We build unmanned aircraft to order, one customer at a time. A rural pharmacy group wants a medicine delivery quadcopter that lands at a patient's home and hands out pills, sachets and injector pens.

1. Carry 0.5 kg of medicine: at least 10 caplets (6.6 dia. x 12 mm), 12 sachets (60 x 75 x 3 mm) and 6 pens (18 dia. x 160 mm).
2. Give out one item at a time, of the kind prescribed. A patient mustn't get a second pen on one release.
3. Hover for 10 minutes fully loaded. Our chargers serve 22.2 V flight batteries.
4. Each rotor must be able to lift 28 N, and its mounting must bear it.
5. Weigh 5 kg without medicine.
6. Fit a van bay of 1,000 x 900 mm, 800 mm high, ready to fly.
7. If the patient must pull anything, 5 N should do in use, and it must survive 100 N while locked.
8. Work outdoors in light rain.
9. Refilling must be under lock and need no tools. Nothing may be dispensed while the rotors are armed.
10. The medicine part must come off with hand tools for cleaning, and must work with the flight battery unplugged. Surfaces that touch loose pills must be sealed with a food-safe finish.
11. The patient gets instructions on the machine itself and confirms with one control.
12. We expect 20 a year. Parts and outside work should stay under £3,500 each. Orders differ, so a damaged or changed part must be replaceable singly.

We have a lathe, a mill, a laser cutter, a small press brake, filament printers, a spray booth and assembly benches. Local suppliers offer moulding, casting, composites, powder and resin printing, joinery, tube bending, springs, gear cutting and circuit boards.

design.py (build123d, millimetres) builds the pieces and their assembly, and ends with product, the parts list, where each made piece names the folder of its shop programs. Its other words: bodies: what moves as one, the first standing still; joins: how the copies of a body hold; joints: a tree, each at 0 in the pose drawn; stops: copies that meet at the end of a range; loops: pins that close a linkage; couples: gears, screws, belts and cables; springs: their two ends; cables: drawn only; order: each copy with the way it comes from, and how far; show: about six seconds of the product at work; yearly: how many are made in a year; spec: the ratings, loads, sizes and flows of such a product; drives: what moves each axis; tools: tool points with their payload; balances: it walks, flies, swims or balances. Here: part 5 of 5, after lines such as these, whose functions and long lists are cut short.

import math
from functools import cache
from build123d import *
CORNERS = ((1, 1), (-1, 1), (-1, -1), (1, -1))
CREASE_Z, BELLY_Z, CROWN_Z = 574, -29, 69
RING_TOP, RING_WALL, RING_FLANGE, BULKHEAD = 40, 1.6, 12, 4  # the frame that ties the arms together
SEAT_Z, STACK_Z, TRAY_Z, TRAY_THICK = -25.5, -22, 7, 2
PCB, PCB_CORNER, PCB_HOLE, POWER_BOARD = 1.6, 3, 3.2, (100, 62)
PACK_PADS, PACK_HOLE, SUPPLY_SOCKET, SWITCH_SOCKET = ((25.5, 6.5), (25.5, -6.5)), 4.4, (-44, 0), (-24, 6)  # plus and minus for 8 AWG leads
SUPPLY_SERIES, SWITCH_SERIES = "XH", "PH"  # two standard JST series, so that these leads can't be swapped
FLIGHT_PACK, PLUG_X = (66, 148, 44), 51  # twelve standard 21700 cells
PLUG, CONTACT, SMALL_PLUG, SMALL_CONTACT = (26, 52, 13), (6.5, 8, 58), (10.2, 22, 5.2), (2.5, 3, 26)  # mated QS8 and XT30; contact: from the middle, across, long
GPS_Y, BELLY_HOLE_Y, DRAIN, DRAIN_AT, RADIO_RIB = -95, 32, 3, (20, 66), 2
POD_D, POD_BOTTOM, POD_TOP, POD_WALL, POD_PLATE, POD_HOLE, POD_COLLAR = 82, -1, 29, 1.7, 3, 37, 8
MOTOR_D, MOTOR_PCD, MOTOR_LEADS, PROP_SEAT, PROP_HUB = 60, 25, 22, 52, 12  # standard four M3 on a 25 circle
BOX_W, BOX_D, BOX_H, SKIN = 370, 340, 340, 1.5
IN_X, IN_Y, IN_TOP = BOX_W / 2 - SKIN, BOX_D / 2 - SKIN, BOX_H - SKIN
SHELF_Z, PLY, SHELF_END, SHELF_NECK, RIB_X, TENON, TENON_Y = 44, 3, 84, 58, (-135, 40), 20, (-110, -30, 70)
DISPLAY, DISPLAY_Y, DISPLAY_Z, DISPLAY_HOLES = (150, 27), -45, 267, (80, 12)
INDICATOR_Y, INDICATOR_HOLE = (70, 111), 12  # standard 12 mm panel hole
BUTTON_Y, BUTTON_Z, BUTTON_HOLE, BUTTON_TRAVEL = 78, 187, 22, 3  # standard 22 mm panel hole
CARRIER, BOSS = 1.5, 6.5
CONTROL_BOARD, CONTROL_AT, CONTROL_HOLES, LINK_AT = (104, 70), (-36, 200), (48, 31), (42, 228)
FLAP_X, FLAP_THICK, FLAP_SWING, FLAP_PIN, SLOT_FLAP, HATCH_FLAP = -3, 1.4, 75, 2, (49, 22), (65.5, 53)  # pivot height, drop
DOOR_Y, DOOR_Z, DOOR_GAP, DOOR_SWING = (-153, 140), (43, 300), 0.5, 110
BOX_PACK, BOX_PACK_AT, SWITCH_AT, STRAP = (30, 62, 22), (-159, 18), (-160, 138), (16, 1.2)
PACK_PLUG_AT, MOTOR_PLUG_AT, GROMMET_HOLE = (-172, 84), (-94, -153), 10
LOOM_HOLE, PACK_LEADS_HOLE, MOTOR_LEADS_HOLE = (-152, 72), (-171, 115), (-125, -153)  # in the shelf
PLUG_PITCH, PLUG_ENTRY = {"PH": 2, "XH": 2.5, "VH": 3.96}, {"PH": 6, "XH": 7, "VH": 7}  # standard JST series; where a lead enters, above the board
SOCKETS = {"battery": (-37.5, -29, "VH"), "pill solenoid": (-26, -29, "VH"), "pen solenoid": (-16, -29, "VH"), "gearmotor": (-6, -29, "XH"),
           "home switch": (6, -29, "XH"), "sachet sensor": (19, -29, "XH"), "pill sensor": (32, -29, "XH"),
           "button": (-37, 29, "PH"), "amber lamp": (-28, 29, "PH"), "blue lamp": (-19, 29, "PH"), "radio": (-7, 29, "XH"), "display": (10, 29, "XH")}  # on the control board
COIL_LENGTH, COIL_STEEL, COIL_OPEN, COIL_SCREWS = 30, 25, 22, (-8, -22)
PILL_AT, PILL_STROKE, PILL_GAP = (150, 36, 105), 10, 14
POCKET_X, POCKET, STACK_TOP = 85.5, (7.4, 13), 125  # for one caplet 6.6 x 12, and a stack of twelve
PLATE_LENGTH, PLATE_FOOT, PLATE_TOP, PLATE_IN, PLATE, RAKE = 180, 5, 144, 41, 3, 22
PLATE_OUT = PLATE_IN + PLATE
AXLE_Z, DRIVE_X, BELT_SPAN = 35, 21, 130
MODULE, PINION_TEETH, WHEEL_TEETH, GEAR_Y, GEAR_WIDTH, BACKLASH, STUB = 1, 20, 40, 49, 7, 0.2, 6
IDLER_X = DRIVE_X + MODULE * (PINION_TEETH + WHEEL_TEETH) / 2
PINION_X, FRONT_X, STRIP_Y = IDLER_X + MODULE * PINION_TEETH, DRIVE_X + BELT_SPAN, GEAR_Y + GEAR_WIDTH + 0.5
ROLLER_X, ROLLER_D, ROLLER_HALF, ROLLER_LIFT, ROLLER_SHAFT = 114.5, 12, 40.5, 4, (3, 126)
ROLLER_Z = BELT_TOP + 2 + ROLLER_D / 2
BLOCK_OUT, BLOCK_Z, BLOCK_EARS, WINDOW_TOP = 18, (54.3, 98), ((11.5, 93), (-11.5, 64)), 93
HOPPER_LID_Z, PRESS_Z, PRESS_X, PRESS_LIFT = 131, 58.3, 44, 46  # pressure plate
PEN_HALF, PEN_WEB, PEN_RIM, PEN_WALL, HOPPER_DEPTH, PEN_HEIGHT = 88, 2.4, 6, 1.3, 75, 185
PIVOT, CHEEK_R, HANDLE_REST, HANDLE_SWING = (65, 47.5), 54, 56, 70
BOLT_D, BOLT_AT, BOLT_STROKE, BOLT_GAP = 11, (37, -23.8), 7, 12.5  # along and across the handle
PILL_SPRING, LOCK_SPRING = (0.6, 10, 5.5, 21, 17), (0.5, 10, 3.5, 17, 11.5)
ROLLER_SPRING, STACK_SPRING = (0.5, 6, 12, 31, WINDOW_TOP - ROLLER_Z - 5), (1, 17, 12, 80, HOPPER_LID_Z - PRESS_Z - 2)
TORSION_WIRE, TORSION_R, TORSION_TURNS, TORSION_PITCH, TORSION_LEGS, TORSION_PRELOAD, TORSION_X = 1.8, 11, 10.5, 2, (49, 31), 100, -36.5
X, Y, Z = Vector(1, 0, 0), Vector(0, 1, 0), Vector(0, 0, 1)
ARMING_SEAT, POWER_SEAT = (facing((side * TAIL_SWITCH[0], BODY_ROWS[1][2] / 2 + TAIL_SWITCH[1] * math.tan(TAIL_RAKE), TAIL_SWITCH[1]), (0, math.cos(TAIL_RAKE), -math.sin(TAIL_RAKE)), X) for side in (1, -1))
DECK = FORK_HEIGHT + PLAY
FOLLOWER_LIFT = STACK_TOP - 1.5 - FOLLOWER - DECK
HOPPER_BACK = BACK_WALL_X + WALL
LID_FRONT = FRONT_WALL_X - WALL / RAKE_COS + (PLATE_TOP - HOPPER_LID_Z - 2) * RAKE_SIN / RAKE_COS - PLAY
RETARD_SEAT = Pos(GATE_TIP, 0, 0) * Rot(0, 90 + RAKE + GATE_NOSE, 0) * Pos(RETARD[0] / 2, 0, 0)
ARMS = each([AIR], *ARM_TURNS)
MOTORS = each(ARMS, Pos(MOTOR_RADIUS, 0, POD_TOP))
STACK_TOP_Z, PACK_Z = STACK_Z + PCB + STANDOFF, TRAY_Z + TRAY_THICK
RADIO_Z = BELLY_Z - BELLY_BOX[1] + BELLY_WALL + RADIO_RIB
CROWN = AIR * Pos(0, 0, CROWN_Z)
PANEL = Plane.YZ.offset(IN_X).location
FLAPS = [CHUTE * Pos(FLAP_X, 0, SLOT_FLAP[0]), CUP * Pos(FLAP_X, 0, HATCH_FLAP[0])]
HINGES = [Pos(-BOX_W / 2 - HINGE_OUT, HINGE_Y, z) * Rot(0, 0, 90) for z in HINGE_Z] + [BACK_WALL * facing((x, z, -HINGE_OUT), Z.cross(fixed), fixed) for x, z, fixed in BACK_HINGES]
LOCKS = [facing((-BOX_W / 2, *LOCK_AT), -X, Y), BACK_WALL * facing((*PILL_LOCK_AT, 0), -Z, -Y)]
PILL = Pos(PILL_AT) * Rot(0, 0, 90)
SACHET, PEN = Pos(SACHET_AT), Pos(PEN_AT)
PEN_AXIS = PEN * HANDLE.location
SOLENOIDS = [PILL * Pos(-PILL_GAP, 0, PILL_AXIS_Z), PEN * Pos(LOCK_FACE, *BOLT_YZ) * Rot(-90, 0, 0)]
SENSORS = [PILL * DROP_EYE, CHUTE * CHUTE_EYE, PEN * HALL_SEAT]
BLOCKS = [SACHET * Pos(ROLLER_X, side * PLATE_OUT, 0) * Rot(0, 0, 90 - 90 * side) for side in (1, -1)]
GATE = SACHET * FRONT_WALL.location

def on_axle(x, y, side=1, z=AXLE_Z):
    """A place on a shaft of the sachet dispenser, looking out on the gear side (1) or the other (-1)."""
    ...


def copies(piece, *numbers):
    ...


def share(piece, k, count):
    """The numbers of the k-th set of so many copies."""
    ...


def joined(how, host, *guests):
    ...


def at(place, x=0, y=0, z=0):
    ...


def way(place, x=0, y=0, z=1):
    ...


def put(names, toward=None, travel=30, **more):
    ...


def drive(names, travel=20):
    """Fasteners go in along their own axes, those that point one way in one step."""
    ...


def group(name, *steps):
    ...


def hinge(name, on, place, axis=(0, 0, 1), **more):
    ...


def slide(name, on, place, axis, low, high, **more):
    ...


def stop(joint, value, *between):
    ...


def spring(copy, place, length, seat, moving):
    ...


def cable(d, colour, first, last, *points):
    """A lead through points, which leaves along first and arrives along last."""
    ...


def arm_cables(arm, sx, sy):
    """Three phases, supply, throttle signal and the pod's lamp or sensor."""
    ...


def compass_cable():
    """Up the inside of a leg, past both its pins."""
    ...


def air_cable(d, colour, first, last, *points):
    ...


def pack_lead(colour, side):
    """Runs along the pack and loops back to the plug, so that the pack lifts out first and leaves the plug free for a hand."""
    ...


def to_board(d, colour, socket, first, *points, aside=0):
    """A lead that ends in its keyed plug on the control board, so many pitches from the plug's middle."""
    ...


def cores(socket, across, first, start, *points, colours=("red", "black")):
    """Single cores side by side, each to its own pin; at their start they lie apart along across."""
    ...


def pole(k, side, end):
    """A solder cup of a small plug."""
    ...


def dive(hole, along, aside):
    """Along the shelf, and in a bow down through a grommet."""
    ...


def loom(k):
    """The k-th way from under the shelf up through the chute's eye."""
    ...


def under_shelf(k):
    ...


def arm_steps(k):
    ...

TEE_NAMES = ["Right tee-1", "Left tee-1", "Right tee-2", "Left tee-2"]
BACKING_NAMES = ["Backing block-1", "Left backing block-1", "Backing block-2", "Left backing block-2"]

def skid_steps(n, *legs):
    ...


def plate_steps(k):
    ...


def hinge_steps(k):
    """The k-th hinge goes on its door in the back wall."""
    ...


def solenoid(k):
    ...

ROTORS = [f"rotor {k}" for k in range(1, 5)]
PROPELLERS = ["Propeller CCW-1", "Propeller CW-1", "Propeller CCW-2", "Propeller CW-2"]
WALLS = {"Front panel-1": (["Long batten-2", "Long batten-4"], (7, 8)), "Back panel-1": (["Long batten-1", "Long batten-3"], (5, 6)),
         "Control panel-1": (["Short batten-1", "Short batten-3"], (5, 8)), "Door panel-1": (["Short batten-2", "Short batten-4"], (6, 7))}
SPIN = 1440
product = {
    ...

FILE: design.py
    "bodies": {
        "frame": ["Floor panel-1"],
        **{name: [f"Motor bell-{k}", PROPELLERS[k - 1], f"Propeller nut-{k}"] for k, name in enumerate(ROTORS, 1)},
        "pill slide": ["Pill slide-1", "Plunger-1", "Slide pin-1"],
        "battery hatch": ["Battery hatch-1", *share("Hatch magnet", 2, 4)],
        "sachet feed": ["Gearmotor shaft-1", "Pinion-1", "Set screw-1"],
        "idler": ["Idler gear-1"],
        "drive pulley": ["Drive shaft-1", "Drive pulley-1", "Feed wheel-1", *copies("Shaft clip", 1, 2), *copies("Bearing inner ring", 1, 2)],
        "front pulley": ["Front pulley-1", *copies("Bearing outer ring", 3, 4)],
        "separator lift": ["Separator shaft-1", "Roller slider-1", *copies("Roller inner ring", 1, 2)],
        "far slider": ["Roller slider-2"],
        "separator": ["Separator roller-1", *copies("Roller outer ring", 1, 2)],
        "pressure plate": ["Pressure plate-1"],
        "pen handle": ["Pen handle-1", "Pen drum-1", "Pen axle-1", *copies("Home magnet", 1, 2)],
        "pen lock": ["Lock bolt-1", "Plunger-2", "Bolt pin-1"],
        "pen lid": ["Pen lid-1", "Lid magnet-2"],
        "sachet flap": ["Sachet flap-1"],
        "pill flap": ["Pill flap-1", "Flap magnet-2"],
        "pill follower": ["Pill follower-1"],
        "button": ["Button cap-1"],
        "door": ["Door-1", *copies("Door batten", 1, 2), "Hinge strip-1", *copies("Hinge flap", 1, 2), *copies("Hinge screw", 3, 4, 7, 8), *copies("Hinge nut", 3, 4, 7, 8), "Lock barrel-1", "Lock nut-1"],
        "door lock": ["Lock plug-1", "Lock cam-1", "Cam washer-1", "Cam screw-1"],
        "niche door": ["Niche door-1", "Niche rail-1", "Door knob-1", "Niche magnet-2", *copies("Hinge flap", 3, 4), *copies("Back hinge screw", 3, 4, 7, 8), *copies("Hinge nut", 11, 12, 15, 16)],
        "pill door": ["Pill door-1", "Hinge flap-5", *copies("Back hinge screw", 11, 12), *copies("Hinge nut", 19, 20), "Lock barrel-2", "Lock nut-2"],
        "pill lock": ["Lock plug-2", "Lock cam-2", "Cam washer-2", "Cam screw-2"],
    },
    "joins": [
        *joined("glue", "Floor panel-1", *copies("Corner block", 1, 2, 3, 4), *copies("Long batten", 1, 2), *copies("Short batten", 1, 2), *copies("Shelf rib", 1, 2), "Pill cup-1"),
        *joined("glue", "Top panel-1", *copies("Corner block", 5, 6, 7, 8), *copies("Long batten", 3, 4), *copies("Short batten", 3, 4)),
        *[join for panel, (rails, posts) in WALLS.items() for join in joined("glue", panel, *rails, *copies("Short batten", *posts))],
        *[[f"Short batten-{k + 4}", f"Corner block-{n}", "glue"] for k in range(1, 5) for n in (k, k + 4)],
        *[join for name, (sx, sy) in zip(BACKING_NAMES, CORNERS) for join in joined("glue", name, f"Short batten-{3 + (sx < 0)}", f"Bearer-{1 + (sy < 0)}", "Door panel-1" if sx < 0 else "Control panel-1")],
        *joined("glue", "Top panel-1", *copies("Bearer", 1, 2)), *joined("glue", "Canopy-1", *share("Hatch magnet", 1, 4)), *joined("glue", "Battery hatch-1", *share("Hatch magnet", 2, 4)),
        *joined("glue", "Shelf-1", *copies("Shelf rib", 1, 2), *copies("Niche side", 1, 2)), *joined("glue", "Niche roof-1", *copies("Niche side", 1, 2)),
        *joined("glue", "Door-1", *copies("Door batten", 1, 2), "Hinge strip-1"), *joined("glue", "Door panel-1", "Door stop-1", "Hinge strip-2"),
        *joined("glue", "Niche door-1", "Niche rail-1", "Door knob-1"), ["Niche magnet-2", "Niche rail-1", "glue"], *joined("glue", "Niche catch-1", "Niche side-2", "Niche magnet-1"),
        ["Pill door stop-1", "Back panel-1", "glue"], ["Flap magnet-1", "Pill cup-1", "glue"], ["Flap magnet-2", "Pill flap-1", "glue"],
        *joined("glue", "Control panel-1", "Panel carrier-1", "Outlet tray-1"),
        *joined("glue", "Sachet chute-1", *copies("Flap pin", 1, 2)), *joined("glue", "Pill cup-1", *copies("Flap pin", 3, 4)),
        ["Slide pin-1", "Pill slide-1", "glue"], ["Pill cap-1", "Pill cartridge-1", "snap"], ["Pill cartridge-1", "Pill guard-1", "snap"], ["Bolt pin-1", "Lock bolt-1", "press"],
        *[[wall, f"Side plate-{k}", "snap"] for wall in ("Front wall-1", "Back wall-1") for k in (1, 2)], ["Hopper lid-1", "Back wall-1", "snap"], ["Stack spring-1", "Hopper lid-1", "glue"], ["Retard pad-1", "Sachet gate-1", "glue"],
        *[join for k in (1, 2) for join in ([f"Bearing outer ring-{k}", f"Side plate-{k}", "glue"], [f"Bearing outer ring-{k + 2}", "Front pulley-1", "glue"], [f"Bearing inner ring-{k + 2}", "Front axle-1", "glue"],
                                            [f"Roller outer ring-{k}", "Separator roller-1", "glue"], [f"Roller inner ring-{k}", "Separator shaft-1", "glue"])],
        ["Bearing inner ring-1", "Drive shaft-1", "glue"], ["Roller slider-1", "Separator shaft-1", "glue"],  # their twins slip on, so that the far plate comes off for a new belt
        *joined("glue", "Pen housing-1", "Pen cover-1", "Pen bush-1"), *joined("glue", "Lock cheek-1", "Pen bush-2", "Lid magnet-1"), ["Lid magnet-2", "Pen lid-1", "glue"], *joined("glue", "Pen handle-1", *copies("Home magnet", 1, 2)),
        *[join for k, (sx, _) in enumerate(CORNERS, 1) for join in (
            [f"Pod cap-{k}", f"Arm-{k}", "snap"], [f"Leg pin-{k}", f"Leg socket-{k}", "glue"], [f"Leg pin-{k + 4}", TEE_NAMES[k - 1], "glue"],
            *joined("glue", f"Leg-{k}", f"Leg socket-{k}", TEE_NAMES[k - 1]), *joined("glue", f"Skid-{1 + (sx < 0)}", TEE_NAMES[k - 1], f"Skid cap-{k}"))],
        ["Navigation lamp-1", "Pod cap-1", "glue"], ["Height sensor-1", "Pod cap-2", "glue"], ["Navigation lamp-2", "Pod cap-3", "glue"], ["Navigation lamp-3", "Pod cap-4", "glue"],
        # Only the fixed half of each plug is bonded, and the other half pulls out
        ["Main plug-1", "Battery tray-1", "glue"], *joined("glue", "Shelf-1", *copies("Small plug", 1, 2)),
        # These sit on double-sided foam tape, which peels off
        *[[f"Speed controller-{k}", f"Arm insert-{k}", "glue"] for k in range(1, 5)], ["Box radio-1", "Panel carrier-1", "glue"],
        *joined("glue", "Belly module-1", "Telemetry radio-1", "Command receiver-1"), ["Satellite receiver-1", "Lower shell-1", "glue"], ["Compass-1", TEE_NAMES[1], "glue"],
        # The knurled inserts are melted in, the tee nuts bite in with their prongs, and the switch has spring claws of its own
        *joined("press", "Panel carrier-1", *copies("Board insert nut")), *joined("press", "Solenoid shelf-1", *copies("Lock insert nut")), *joined("press", "Lower shell-1", *copies("Shell insert nut")),
        *[[f"Feeder insert nut-{k}", host, "press"] for k, host in enumerate(("Spring block-1", "Spring block-2", "Sachet gate-1", "Sachet gate-1", "Sachet rails-1"), 1)],
        *[join for k in range(1, 5) for join in (*joined("press", f"Arm-{k}", *share("Arm insert nut", k, 4)), *joined("press", f"Leg socket-{k}", *share("Socket insert nut", k, 2)), [f"Post insert nut-{k}", BACKING_NAMES[k - 1], "press"])],
        *joined("press", "Shelf-1", *copies("Tee nut"), "Master switch-1"),
        # The straps close by hook and loop
        ["Flight strap-1", "Flight battery-1", "tie"], ["Flight strap-1", "Battery tray-1", "tie"], ["Box strap-1", "Box battery-1", "tie"], ["Box strap-1", "Shelf-1", "tie"],
    ],
    "joints": [
        *[hinge(name, "frame", motor) for name, motor in zip(ROTORS, MOTORS)],
        slide("battery hatch", "frame", CROWN, Z, 0, 30, comes_out=True, holds_by=copies("Hatch magnet", 5, 1)),
        slide("pill slide", "frame", SOLENOIDS[0], -Y, 0, PILL_STROKE),
        hinge("sachet feed", "frame", on_axle(PINION_X, GEAR_Y), Y),
        hinge("idler", "frame", on_axle(IDLER_X, GEAR_Y), Y),
        hinge("drive pulley", "frame", on_axle(DRIVE_X, 0), Y),
        hinge("front pulley", "frame", on_axle(FRONT_X, 0), Y),
        slide("separator lift", "frame", on_axle(ROLLER_X, 0, 1, ROLLER_Z), Z, 0, ROLLER_LIFT),
        slide("far slider", "frame", on_axle(ROLLER_X, PLATE_OUT + BLOCK_OUT / 2, -1, ROLLER_Z), Z, 0, ROLLER_LIFT),
        hinge("separator", "separator lift", on_axle(ROLLER_X, 0, 1, ROLLER_Z), Y),
        slide("pressure plate", "frame", SACHET * Pos(HOPPER_BACK + 3, 0, PRESS_Z), Z, 0, PRESS_LIFT),
        slide("pen lock", "frame", SOLENOIDS[1], -X, 0, BOLT_STROKE),
        hinge("pen handle", "frame", PEN_AXIS, -X, range=[0, HANDLE_SWING], after={"niche door": DOOR_SWING, "pen lock": BOLT_STROKE}),
        hinge("door", "frame", HINGES[0], -Z, range=[0, DOOR_SWING], after={"door lock": 90}),
        hinge("door lock", "door", LOCKS[0], -X, range=[0, 90], holds_by=["Lock plug-1", "Lock barrel-1"]),
        hinge("niche door", "frame", HINGES[2], way(HINGES[2], z=-1), range=[0, DOOR_SWING], holds_by=copies("Niche magnet", 2, 1)),
        hinge("pill door", "frame", HINGES[4], way(HINGES[4], z=-1), range=[0, DOOR_SWING], after={"pill lock": 90}),
        hinge("pill lock", "pill door", LOCKS[1], Y, range=[0, 90], holds_by=["Lock plug-2", "Lock barrel-2"]),
        slide("pill follower", "frame", PILL * Pos(POCKET_X, 0, DECK), Z, 0, FOLLOWER_LIFT),
        slide("pen lid", "frame", PEN * Pos(0, HOPPER_DEPTH / 2, PEN_HEIGHT - 1), -X, 0, 2 * PEN_HALF, comes_out=True, after={"door lock": 90, "door": DOOR_SWING}, holds_by=copies("Lid magnet", 2, 1)),
        hinge("sachet flap", "frame", FLAPS[0], Y, range=[0, FLAP_SWING], holds_by="hand"),
        hinge("pill flap", "frame", FLAPS[1], Y, range=[0, FLAP_SWING], holds_by="hand"),
        slide("button", "frame", PANEL * Pos(BUTTON_Y, BUTTON_Z), -X, 0, BUTTON_TRAVEL),
    ],
    "stops": [
        stop("pill slide", 0, "Pill slide-1", "Pill body-1"), stop("pill slide", PILL_STROKE, "Pill slide-1", "Pill body-1"),
        stop("separator lift", 0, "Roller slider-1", "Spring block-1"), stop("separator lift", ROLLER_LIFT, "Roller slider-1", "Lift screw-1"),
        stop("far slider", 0, "Roller slider-2", "Spring block-2"), stop("far slider", ROLLER_LIFT, "Roller slider-2", "Lift screw-2"),
        stop("pressure plate", 0, "Pressure plate-1", "Back wall-1"), stop("pressure plate", PRESS_LIFT, "Pressure plate-1", "Hopper lid-1"),
        stop("pen lock", 0, "Lock bolt-1", "Lock cheek-1"), stop("pen lock", BOLT_STROKE, "Plunger-2", "Solenoid frame-2"),
        stop("pen handle", 0, "Pen handle-1", "Pen housing-1"), stop("pen handle", HANDLE_SWING, "Pen handle-1", "Lock cheek-1"),
        stop("door", 0, "Door-1", "Door stop-1"), stop("door", DOOR_SWING, "Hinge flap-1", "Hinge leaf-1"),
        stop("door lock", 0, "Lock plug-1", "Lock barrel-1"), stop("door lock", 90, "Lock plug-1", "Lock barrel-1"),
        stop("niche door", 0, "Niche magnet-2", "Niche magnet-1"), stop("niche door", DOOR_SWING, "Hinge flap-3", "Hinge leaf-3"),
        stop("pill door", 0, "Pill door-1", "Pill door stop-1"), stop("pill door", DOOR_SWING, "Hinge flap-5", "Hinge leaf-5"),
        stop("pill lock", 0, "Lock plug-2", "Lock barrel-2"), stop("pill lock", 90, "Lock plug-2", "Lock barrel-2"),
        stop("pill follower", 0, "Pill follower-1", "Pill cartridge-1"), stop("pill follower", FOLLOWER_LIFT, "Pill follower-1", "Pill cap-1"),
        stop("pen lid", 0, "Lid magnet-2", "Lid magnet-1"), stop("battery hatch", 0, "Hatch magnet-5", "Hatch magnet-1"),
        stop("sachet flap", 0, "Sachet flap-1", "Outlet tray-1"), stop("sachet flap", FLAP_SWING, "Sachet flap-1", "Sachet chute-1"),
        stop("pill flap", 0, "Pill flap-1", "Control panel-1"), stop("pill flap", FLAP_SWING, "Pill flap-1", "Pill cup-1"),
        stop("button", 0, "Button cap-1", "Button body-1"), stop("button", BUTTON_TRAVEL, "Button cap-1", "Button body-1"),
    ],
    "loops": [{"between": ["separator lift", "far slider"], "at": at(on_axle(ROLLER_X, PLATE_OUT + BLOCK_OUT / 2, -1, ROLLER_Z)), "axis": [0, 1, 0]}],
    "couples": [
        {"follows": "idler", "drive": "sachet feed", "ratio": -1, "between": ["Idler gear-1", "Pinion-1"]},
        {"follows": "drive pulley", "drive": "idler", "ratio": -PINION_TEETH / WHEEL_TEETH, "between": ["Feed wheel-1", "Idler gear-1"]},
        {"follows": "front pulley", "drive": "drive pulley", "between": ["Front pulley-1", "Drive pulley-1"], "belt": "Feed belt-1"},
    ],
    "springs": [
        spring("Pill spring-1", SOLENOIDS[0] * Rot(0, 90, 0), PILL_SPRING[4], "frame", "pill slide"),
        spring("Lock spring-1", SOLENOIDS[1] * Rot(0, 90, 0), LOCK_SPRING[4], "frame", "pen lock"),
        *[spring(f"Roller spring-{k}", place * Pos(0, BLOCK_OUT / 2, ROLLER_Z + 5), ROLLER_SPRING[4], body, "frame") for k, place, body in zip((1, 2), BLOCKS, ("separator lift", "far slider"))],
        spring("Stack spring-1", SACHET * Pos(PRESS_X, 0, PRESS_Z + 2), STACK_SPRING[4], "pressure plate", "frame"),
        {"copy": "Handle spring-1", "from": ["frame", at(PEN_AXIS, TORSION_LEGS[0], -TORSION_R, TORSION_X)], "to": ["pen handle", at(PEN_AXIS, TORSION_LEGS[1], TORSION_R, TORSION_X - TORSION_TURNS * TORSION_PITCH)]},
    ],
    "drives": [
        *[{"joint": name, "by": [f"Motor stator-{k}", f"Motor bell-{k}"], "rated": 0.45, "peak": 0.7, "speed": 42000} for k, name in enumerate(ROTORS, 1)],
        {"joint": "pill slide", "by": ["Solenoid frame-1", "Plunger-1"], "rated": 5, "peak": 5, "speed": 100},
        {"joint": "pen lock", "by": ["Solenoid frame-2", "Plunger-2"], "rated": 5, "peak": 5, "speed": 140},
        {"joint": "sachet feed", "by": ["Gearmotor case-1", "Gearmotor shaft-1"], "rated": 0.25, "peak": 0.6, "speed": 360},
    ],
    "tools": [{"on": "Shelf-1", "at": [-40, 0, 140], "payload_kg": 0.5}],
    # Aircraft, 22.2 V 120 A: flight battery > 150 A main plug (8 AWG; 43 A in a hover, 100 A at 28 N a rotor, 120 A peak) > four switching transistors on the power board > an XT60 each > four 40 A speed controllers (14 AWG; 30 A peak) > three phases to each motor (16 AWG).
    # Aircraft, 5 V 1 A: converter on the power board > flight controller > satellite receiver, compass, two radios, three lamps, height sensor; the same lead reports the battery's voltage.
    # Each speed controller takes its throttle from the flight controller. The power switch works the transistors' gates, and so cuts the whole rail whatever the controller does.
    # The arming switch or a radio command stops all four rotors; a lost link or a low battery lands the aircraft.
    # Box, 11.1 V 7 A: box battery > its plug > master switch (which cuts all three drives) > 8 A fuse on the control board > a transistor with a flyback diode each for the pill solenoid (3 A), pen solenoid (3 A) and gearmotor (0.4 A, 1.2 A stalled; through a plug of its own).
    # The drives work one at a time. The pill solenoid gets a pulse of 0.3 s; the pen solenoid is held at a quarter of its current until the handle's second magnet passes the home switch, and then let go.
    # Box, 5 V 1 A: converter on the control board > Arduino Nano, display, two lamps, button, two outlet sensors, home switch, and the radio that bars dispensing while the rotors are armed.
    # The aircraft arms only once the box confirms that it is barred and the pen handle is back. Only a disarmed signal lifts the bar, and the box keeps the last signal while switched off.
    "cables": [
        *[lead for arm, corner in zip(ARMS, CORNERS) for lead in arm_cables(arm, *corner)],
        *[lead for colour, side, pad in zip(("red", "black"), (1, -1), PACK_PADS) for lead in (
            pack_lead(colour, side),
            air_cable(6, colour, -Y, -Z, (PLUG_X + CONTACT[0] * side, -CONTACT[2] / 2, PACK_Z + PLUG[2] / 2), (PLUG_X + 14 + 5.5 * side, -44, 16 + 2 * side), (82 + 3 * side, -29 - 2 * side, 13 + 7 * side), (69, pad[1] - 1, 4 + 2 * side), (44, pad[1], -2), (*pad, STACK_Z + PCB)))],
        air_cable(2, "white", Z, X, (*SUPPLY_SOCKET, STACK_Z + PCB + PLUG_ENTRY[SUPPLY_SERIES]), (-39, 0, -4), (-20, 0, -5)),
        air_cable(2, "red", way(POWER_SEAT, z=-1), -Z, at(POWER_SEAT, z=-20), (-19, 84, 2), (-24, 44, 1), (-24, 16, -1), (*SWITCH_SOCKET, STACK_Z + PCB + PLUG_ENTRY[SWITCH_SERIES])),
        compass_cable(),
        air_cable(2, "grey", X, Y, (12, GPS_Y - 2, RING_TOP + 4), (22, GPS_Y - 1, RING_TOP - 3), (22, -90, 12), (14, -72, 0), (0, -20, -5)),
        *[air_cable(2, "grey", Y, -Y, (x, y, RADIO_Z + 4), (x / 3, 31, BELLY_Z - 12), (x / 5, 35, BELLY_Z + 1), (x / 5, 35, -14), (x / 5, 20, -5)) for x, y in ((-16, 18), (18, 9))],
        air_cable(1.5, "white", way(ARMING_SEAT, z=-1), -Y, at(ARMING_SEAT, z=-12), (14, 90, -1), (4, 46, -4), (0, 20, -5)),
        *[cable(2, colour, Y, Y, (BOX_PACK_AT[0] - 9 + 2.5 * side, BOX_PACK_AT[1] + BOX_PACK[1] / 2, SHELF_Z + 9), pole(0, side, -1)) for colour, side in (("red", -1), ("black", 1))],
        cable(2, "red", Y, Z, pole(0, -1, 1), *dive(PACK_LEADS_HOLE, Y, -1.5), (SWITCH_AT[0] - 7, SWITCH_AT[1] - 12, 14), (SWITCH_AT[0] - 2.5, SWITCH_AT[1], SHELF_Z - 17)),
        to_board(2, "red", "battery", -Z, (SWITCH_AT[0] + 2.5, SWITCH_AT[1], SHELF_Z - 17), (SWITCH_AT[0] + 5, SWITCH_AT[1] - 14, 12), (-152, 66, 16), *under_shelf(0), aside=-1),
        to_board(2, "black", "battery", Y, pole(0, 1, 1), *dive(PACK_LEADS_HOLE, Y, 1.5), (-164, 96, 18), (-152, 62, 20), *under_shelf(1), aside=1),
        *cores("pen solenoid", X, -Y, at(SOLENOIDS[1], -COIL_LENGTH / 2, 0, -COIL_OPEN / 2 + 0.5), (-152, 77, 88), (LOOM_HOLE[0] - 1.3, LOOM_HOLE[1], SHELF_Z + 4), (LOOM_HOLE[0] - 1.3, LOOM_HOLE[1], SHELF_Z - 8), *under_shelf(2)),
        to_board(2, "grey", "home switch", -X, at(SENSORS[2], -1.5, 0, 6), (-142, 73, 108), (LOOM_HOLE[0] + 1.5, LOOM_HOLE[1], SHELF_Z + 4), (LOOM_HOLE[0] + 1.5, LOOM_HOLE[1], SHELF_Z - 8), *under_shelf(3)),
        *[lead for colour, side in (("red", -1), ("black", 1)) for lead in (
            cable(1.3, colour, -Y, -X, *(at(SACHET, PINION_X - x * side, y, AXLE_Z) for x, y in ((8, PLATE_IN - 42), (1, -28), (1, -PLATE_OUT - 3))), (-56, MOTOR_PLUG_AT[1] + 6 + side, 66), pole(1, side, -1)),
            to_board(1.3, colour, "gearmotor", -X, pole(1, side, 1), *dive(MOTOR_LEADS_HOLE, -X, side),
                     *(Vector(p) - Y * 0.8 * side for p in ((-105, -140, 18), (-30, -90, 18), (5, 40, 16), (RIB_X[1], 66, 18), *loom(4))), aside=side / 2))],
        to_board(2, "grey", "sachet sensor", way(SENSORS[1]), at(SENSORS[1], -1.5, 0, 6), (104, -70, 18), (76, -20, 14), (68, 30, 14), *loom(5)),
        to_board(2, "grey", "pill sensor", -Y, at(SENSORS[0], -1.5, -4, 4), (170, 60, 96), (168, -20, 100), (152, -62, 140)),
        *cores("pill solenoid", Y, Z, at(SOLENOIDS[0], -COIL_LENGTH / 2, 0, COIL_OPEN / 2 - 0.5), (148, -2, 152)),

        *cores("display", Y, -X, (IN_X - BOSS - 6, DISPLAY_Y, DISPLAY_Z - 11), (157, DISPLAY_Y, DISPLAY_Z - 17), colours=("red", "black", "yellow", "green", "white")),
        *[to_board(2, "grey", name, -X, (BOX_W / 2 - 12, y, DISPLAY_Z), (156, y - 14, DISPLAY_Z - 6), (148, CONTROL_AT[0] - SOCKETS[name][0] + 14, 246)) for name, y in zip(("blue lamp", "amber lamp"), INDICATOR_Y)],
        to_board(2, "grey", "button", -X, (BOX_W / 2 - 38, BUTTON_Y, BUTTON_Z), (134, BUTTON_Y - 14, BUTTON_Z + 10), (142, 18, 230)),
        to_board(2, "white", "radio", -Y, (IN_X - CARRIER - 2.5, LINK_AT[0] - 14, LINK_AT[1]), (168, 18, 238), (152, -12, 242)),
    ],
    # Each spring goes in at its fitted shape: the fitter holds it squeezed or wound up until its second seat is there
    "order": [
        put("Floor panel-1"), put(copies("Corner block", 1, 2, 3, 4), Z),
        put("Long batten-1", Y), put("Long batten-2", -Y), put("Short batten-1", X), put("Short batten-2", -X),
        group("chassis",
              put("Shelf-1"), *drive(copies("Tee nut")), put(copies("Shelf grommet", 1, 2, 3), Z),
              group("pen dispenser",
                    put("Pen housing-1"), put("Pen bush-1", -X, 180),
                    group("rocker", put("Pen drum-1"), put("Handle spring-1", -X, 50),
                          group("handle", put("Pen handle-1"), put(copies("Home magnet", 1, 2), -X)), put("@handle", way(PEN_AXIS, 1, 0, 0), 90), put("Pen axle-1", -X, 185)),
                    put("@rocker", -X, 185), put("Pen cover-1", path=[way(PEN_AXIS, 0, -8, 0), way(PEN_AXIS, 60, 0, 0)]),
                    group("cheek", put("Lock cheek-1"), put("Pen bush-2", X), put(["Lid magnet-1", "Home switch-1"], -X), *drive(["Sensor screw-3"]),
                          group("lock", put("Solenoid shelf-1"), *drive(copies("Lock insert nut")),
                                group("bolt", solenoid(2), put("Lock spring-1", X), put("Lock bolt-1", X), *drive(["Bolt pin-1"])), put("@bolt", Z), *drive(copies("Solenoid screw", 3, 4), 12)),
                          put("@lock", -X), *drive(copies("Lock shelf screw"))),
                    put("@cheek", -X), *drive(copies("Cheek screw"), 14), group("lid", put("Pen lid-1"), put("Lid magnet-2", X)), put("@lid", -X, 185)),
              put("@pen dispenser", Z), *drive(copies("Shelf screw", 1, 2)), put(copies("Sill screw"), path=[[0, 0, 20], [0, 90, 0]]),
              group("rails", put("Sachet rails-1"), *drive(["Feeder insert nut-5"])), put("@rails", Z), *drive(copies("Shelf screw", 3, 4, 5, 6)),
              group("sachet dispenser",
                    *plate_steps(1), put(["Gearmotor case-1", "Gearmotor shaft-1"], -Y), *drive(copies("Gearmotor screw")),
                    put("Idler bolt-1", -Y, 40), put("Idler sleeve-1", Y), put("Idler gear-1", Y), group("pinion", put("Pinion-1"), *drive(["Set screw-1"])), put("@pinion", Y),
                    group("rear", put("Drive shaft-1"), put("Drive pulley-1", Y, 100)), put("@rear", -Y), put("Shaft clip-1", X, 12), put("Feed wheel-1", Y), put("Gear strip-1", Y), *drive(["Axle nut-3"]),
                    group("front", put("Front pulley-1"), put("Front axle-1", Y, 100), put(["Bearing outer ring-3", "Bearing inner ring-3"], Y), put(["Bearing outer ring-4", "Bearing inner ring-4"], -Y), *drive(copies("Axle washer"))),
                    put("@front", -Y), *drive(["Axle nut-1"]), put("Platen-1", -Y, 100), put("Feed belt-1", -Y, 90),
                    group("roller", put("Separator roller-1"), put(["Roller outer ring-1", "Roller inner ring-1"], Y), put(["Roller outer ring-2", "Roller inner ring-2"], -Y), put("Separator shaft-1", Y, 130)), put("@roller", -Y, 120),
                    group("far plate", *plate_steps(2)), put("@far plate", -Y), *drive(["Axle nut-2"]), put("Shaft clip-2", X, 12),
                    put("Sachet base-1", -Z), *[put(f"Base nut-{k}", path=[[0, inward_by, 0], [0, 0, -30]]) for k, inward_by in ((1, -7), (2, 7))], *drive(copies("Base screw")),
                    group("gate", put("Sachet gate-1"), *drive(copies("Feeder insert nut", 3, 4)), put("Retard pad-1", way(GATE * RETARD_SEAT)), put("Front wall-1", way(GATE)), *drive(copies("Gate washer")), *drive(copies("Gate screw"))),
                    put("@gate", way(GATE, -1, 0, 0), 100), put("Back wall-1", Z, 95), put("Pressure plate-1", Z, 90), put("Stack spring-1", Z, 90),
                    put("Hopper lid-1", path=[[-3, 0, 1.4], way(GATE, -40, 0, 0)], turn={"at": at(SACHET, LID_FRONT, 0, HOPPER_LID_Z + 2), "axis": [0, 1, 0], "angle": 25})),
              put("@sachet dispenser", -X, 200), *drive(["Latch screw-1"]),
              group("chute", put("Sachet chute-1"), put("Outlet sensor-2", way(SENSORS[1])), *drive(["Sensor screw-2"]), put("Sachet flap-1", X), *drive(copies("Flap pin", 1, 2))),
              put("@chute", Z), *drive(copies("Shelf screw", 7, 8), 45),
              put(copies("Shelf rib", 1, 2), -Z), put(copies("Niche side", 1, 2), path=[[0, 0, 0.4], [0, 0, 3], [0, 100, 0]]), group("catch", put("Niche catch-1"), put("Niche magnet-1", Y)), put("@catch", Y), put("Niche roof-1", Z), put("Master switch-1", Z),
              *[put([f"Small plug-{k}", *share("Small contact", k, 2)], Z, 12) for k in (1, 2)], put("Box battery-1", Z), put("Box strap-1", in_place="wound")),
        put("@chassis", Z, 60),
        group("pill dispenser",
              put("Pill cup-1"), put("Flap magnet-1", path=[[0, -6, 0], [30, 0, 0]]), group("flap", put("Pill flap-1"), put("Flap magnet-2", Y)), put("@flap", X), *drive(copies("Flap pin", 3, 4)), put("Pill bracket-1", Z), *drive(copies("Bracket screw")), put("Outlet sensor-1", X), *drive(["Sensor screw-1"]),
              group("shuttle", solenoid(1), put("Pill spring-1", Y), put("Pill slide-1", Y), *drive(["Slide pin-1"], 25), put("Pill body-1", -X, 40), put("Pill guard-1", X), *drive(copies("Guard screw")), *drive(copies("Guard nut"))),
              put("@shuttle", X, 40), *drive(copies("Pill body screw") + copies("Solenoid screw", 1, 2)),
              group("cartridge", put("Pill cartridge-1"), put("Pill follower-1", Z, 100), put("Pill cap-1", Z)), put("@cartridge", Z, 45)),
        put("@pill dispenser", Z, 100),
        put(copies("Short batten", 5, 6, 7, 8), Z), put(copies("Corner block", 5, 6, 7, 8), Z), put(copies("Long batten", 3, 4) + copies("Short batten", 3, 4), Z),
        *[step for n, ends in ((1, (1, 2)), (2, (3, 4))) for step in (
            group(f"bearer {n}", put(f"Bearer-{n}"), put([BACKING_NAMES[k - 1] for k in ends], -Z), *drive(copies("Post insert nut", *ends))), put(f"@bearer {n}", -Z))],
        group("controls",
              put("Control panel-1"), put("Outlet tray-1", -X, 40), group("carrier", put("Panel carrier-1"), *drive(copies("Board insert nut"))), put("@carrier", -X),
              put(["Blue lamp-1", "Amber lamp-1"], X), *drive(copies("Indicator nut")), put(["Button body-1", "Button cap-1"], X, 50), *drive(["Button nut-1"], 45),
              put("Display-1", -X), *drive(copies("Display screw")), put("Control board-1", -X), *drive(copies("Board screw")), put("Box radio-1", -X)),
        put("@controls", X, 60),
        group("door wall",
              put("Door panel-1"), put(["Door stop-1", "Hinge strip-2"], X),
              group("door", put("Door-1"), put([*copies("Door batten", 1, 2), "Hinge strip-1"], X), put(["Lock barrel-1", "Lock plug-1"], -X), *drive(["Lock nut-1"]),
                    *[put([f"Hinge leaf-{k}", f"Hinge flap-{k}"], -X) for k in (1, 2)], *drive(copies("Hinge screw", 3, 4, 7, 8)), *drive(copies("Hinge nut", 3, 4, 7, 8))),
              put("@door", -X), *drive(copies("Hinge screw", 1, 2, 5, 6)), *drive(copies("Hinge nut", 1, 2, 5, 6)), put("Lock cam-1", X), *drive(["Cam washer-1"]), *drive(["Cam screw-1"])),
        put("@door wall", -X),
        group("back wall",
              put("Back panel-1"), put("Pill door stop-1", -Y),
              group("niche door", put("Niche door-1"), put("Door knob-1", Y), put("Niche rail-1", -Y), put("Niche magnet-2", -Y), *hinge_steps(3), *hinge_steps(4)),
              group("pill door", put("Pill door-1"), put(["Lock barrel-2", "Lock plug-2"], Y), *drive(["Lock nut-2"]), *hinge_steps(5)),
              put("@niche door", Y), put("@pill door", Y), *drive(copies("Back hinge screw", 1, 2, 5, 6, 9, 10)), *drive(copies("Hinge nut", 9, 10, 13, 14, 17, 18)),
              put("Lock cam-2", -Y), *drive(["Cam washer-2"]), *drive(["Cam screw-2"])),
        put("@back wall", Y), put("Front panel-1", -Y), put("Top panel-1", Z),
        group("aircraft",
              put("Lower shell-1"), *drive(copies("Shell insert nut"), 70), put(["Power switch-1", "Arming switch-1"], way(POWER_SEAT)), *drive(["Power nut-1", "Arming nut-1"], 25),
              group("belly", put("Belly module-1"), put(["Telemetry radio-1", "Command receiver-1"], Z, 40)), put("@belly", -Z), *drive(copies("Belly screw"), 70),
              *skid_steps(1, 1, 4), *skid_steps(2, 2, 3), put("Compass-1", X), *[step for k in range(1, 5) for step in arm_steps(k)],
              put("Power board-1", Z, 70), *drive(copies("Standoff"), 70),
              group("controller", put("Flight controller-1"), put(copies("Grommet", 1, 2, 3, 4), Z)), put("@controller", Z, 60), *drive(copies("Stack screw"), 60),
              group("pack", put("Battery tray-1"), put(["Main plug-1", *copies("Plug contact", 1, 2)], Y, 50)), put("@pack", Z, 60), *drive(copies("Tray screw"), 60),
              put("Satellite receiver-1", Z), group("canopy", put("Canopy-1"), put(share("Hatch magnet", 1, 4), Z)), put("@canopy", Z, 80), *drive(copies("Canopy screw"), 40),
              put("Flight battery-1", Z, 70), put("Flight strap-1", in_place="wound"), group("hatch", put("Battery hatch-1"), put(share("Hatch magnet", 2, 4), -Z)), put("@hatch", Z)),
        put("@aircraft", Z), *drive(copies("Post screw"), 350),
        put(PROPELLERS, Z), put(copies("Propeller nut", 1, 2, 3, 4), Z),
    ],
    "show": [
        {"move": {name: SPIN * sx * sy for name, (sx, sy) in zip(ROTORS, CORNERS)}, "seconds": 1.6, "steady": True},
        {"move": {"door lock": 90, "pill lock": 90, "button": BUTTON_TRAVEL}, "seconds": 0.3},
        {"move": {"door": DOOR_SWING, "niche door": DOOR_SWING, "pill door": DOOR_SWING, "button": 0}, "seconds": 0.7},
        {"move": {"pill slide": PILL_STROKE, "pen lock": BOLT_STROKE}, "seconds": 0.3},
        {"move": {"pen handle": HANDLE_SWING, "pill slide": 0, "sachet feed": 360, "separator lift": 1, "separator": -360, "pill flap": 60}, "seconds": 1.1},
        {"move": {"pen handle": 0, "sachet feed": 720, "separator lift": 0, "separator": -720, "pill flap": 0, "sachet flap": 40}, "seconds": 1},
        {"move": {"pen lock": 0, "door": 0, "niche door": 0, "pill door": 0, "sachet flap": 0}, "seconds": 0.7},
        {"move": {"door lock": 0, "pill lock": 0}, "seconds": 0.2},
        {"move": {name: 2 * SPIN * sx * sy for name, (sx, sy) in zip(ROTORS, CORNERS)}, "seconds": 1.2, "steady": True},
    ],
    "spec": {
        "grams": 5000,
        "volts": 22.2,
        "size": [None, None, CREASE_Z + POD_TOP + PROP_SEAT + PROP_HUB + 16],
        "loads": [*[{"on": f"Motor stator-{k}", "newtons": 28, "way": [0, 0, 1]} for k in range(1, 5)], {"joint": "pen handle", "newtons": 100}],
        "work": [{"drive": "pill slide", "by": "motor", "out": "pill slide", "travel": PILL_STROKE, "newtons": 1, "rated": 5}],
    },
}
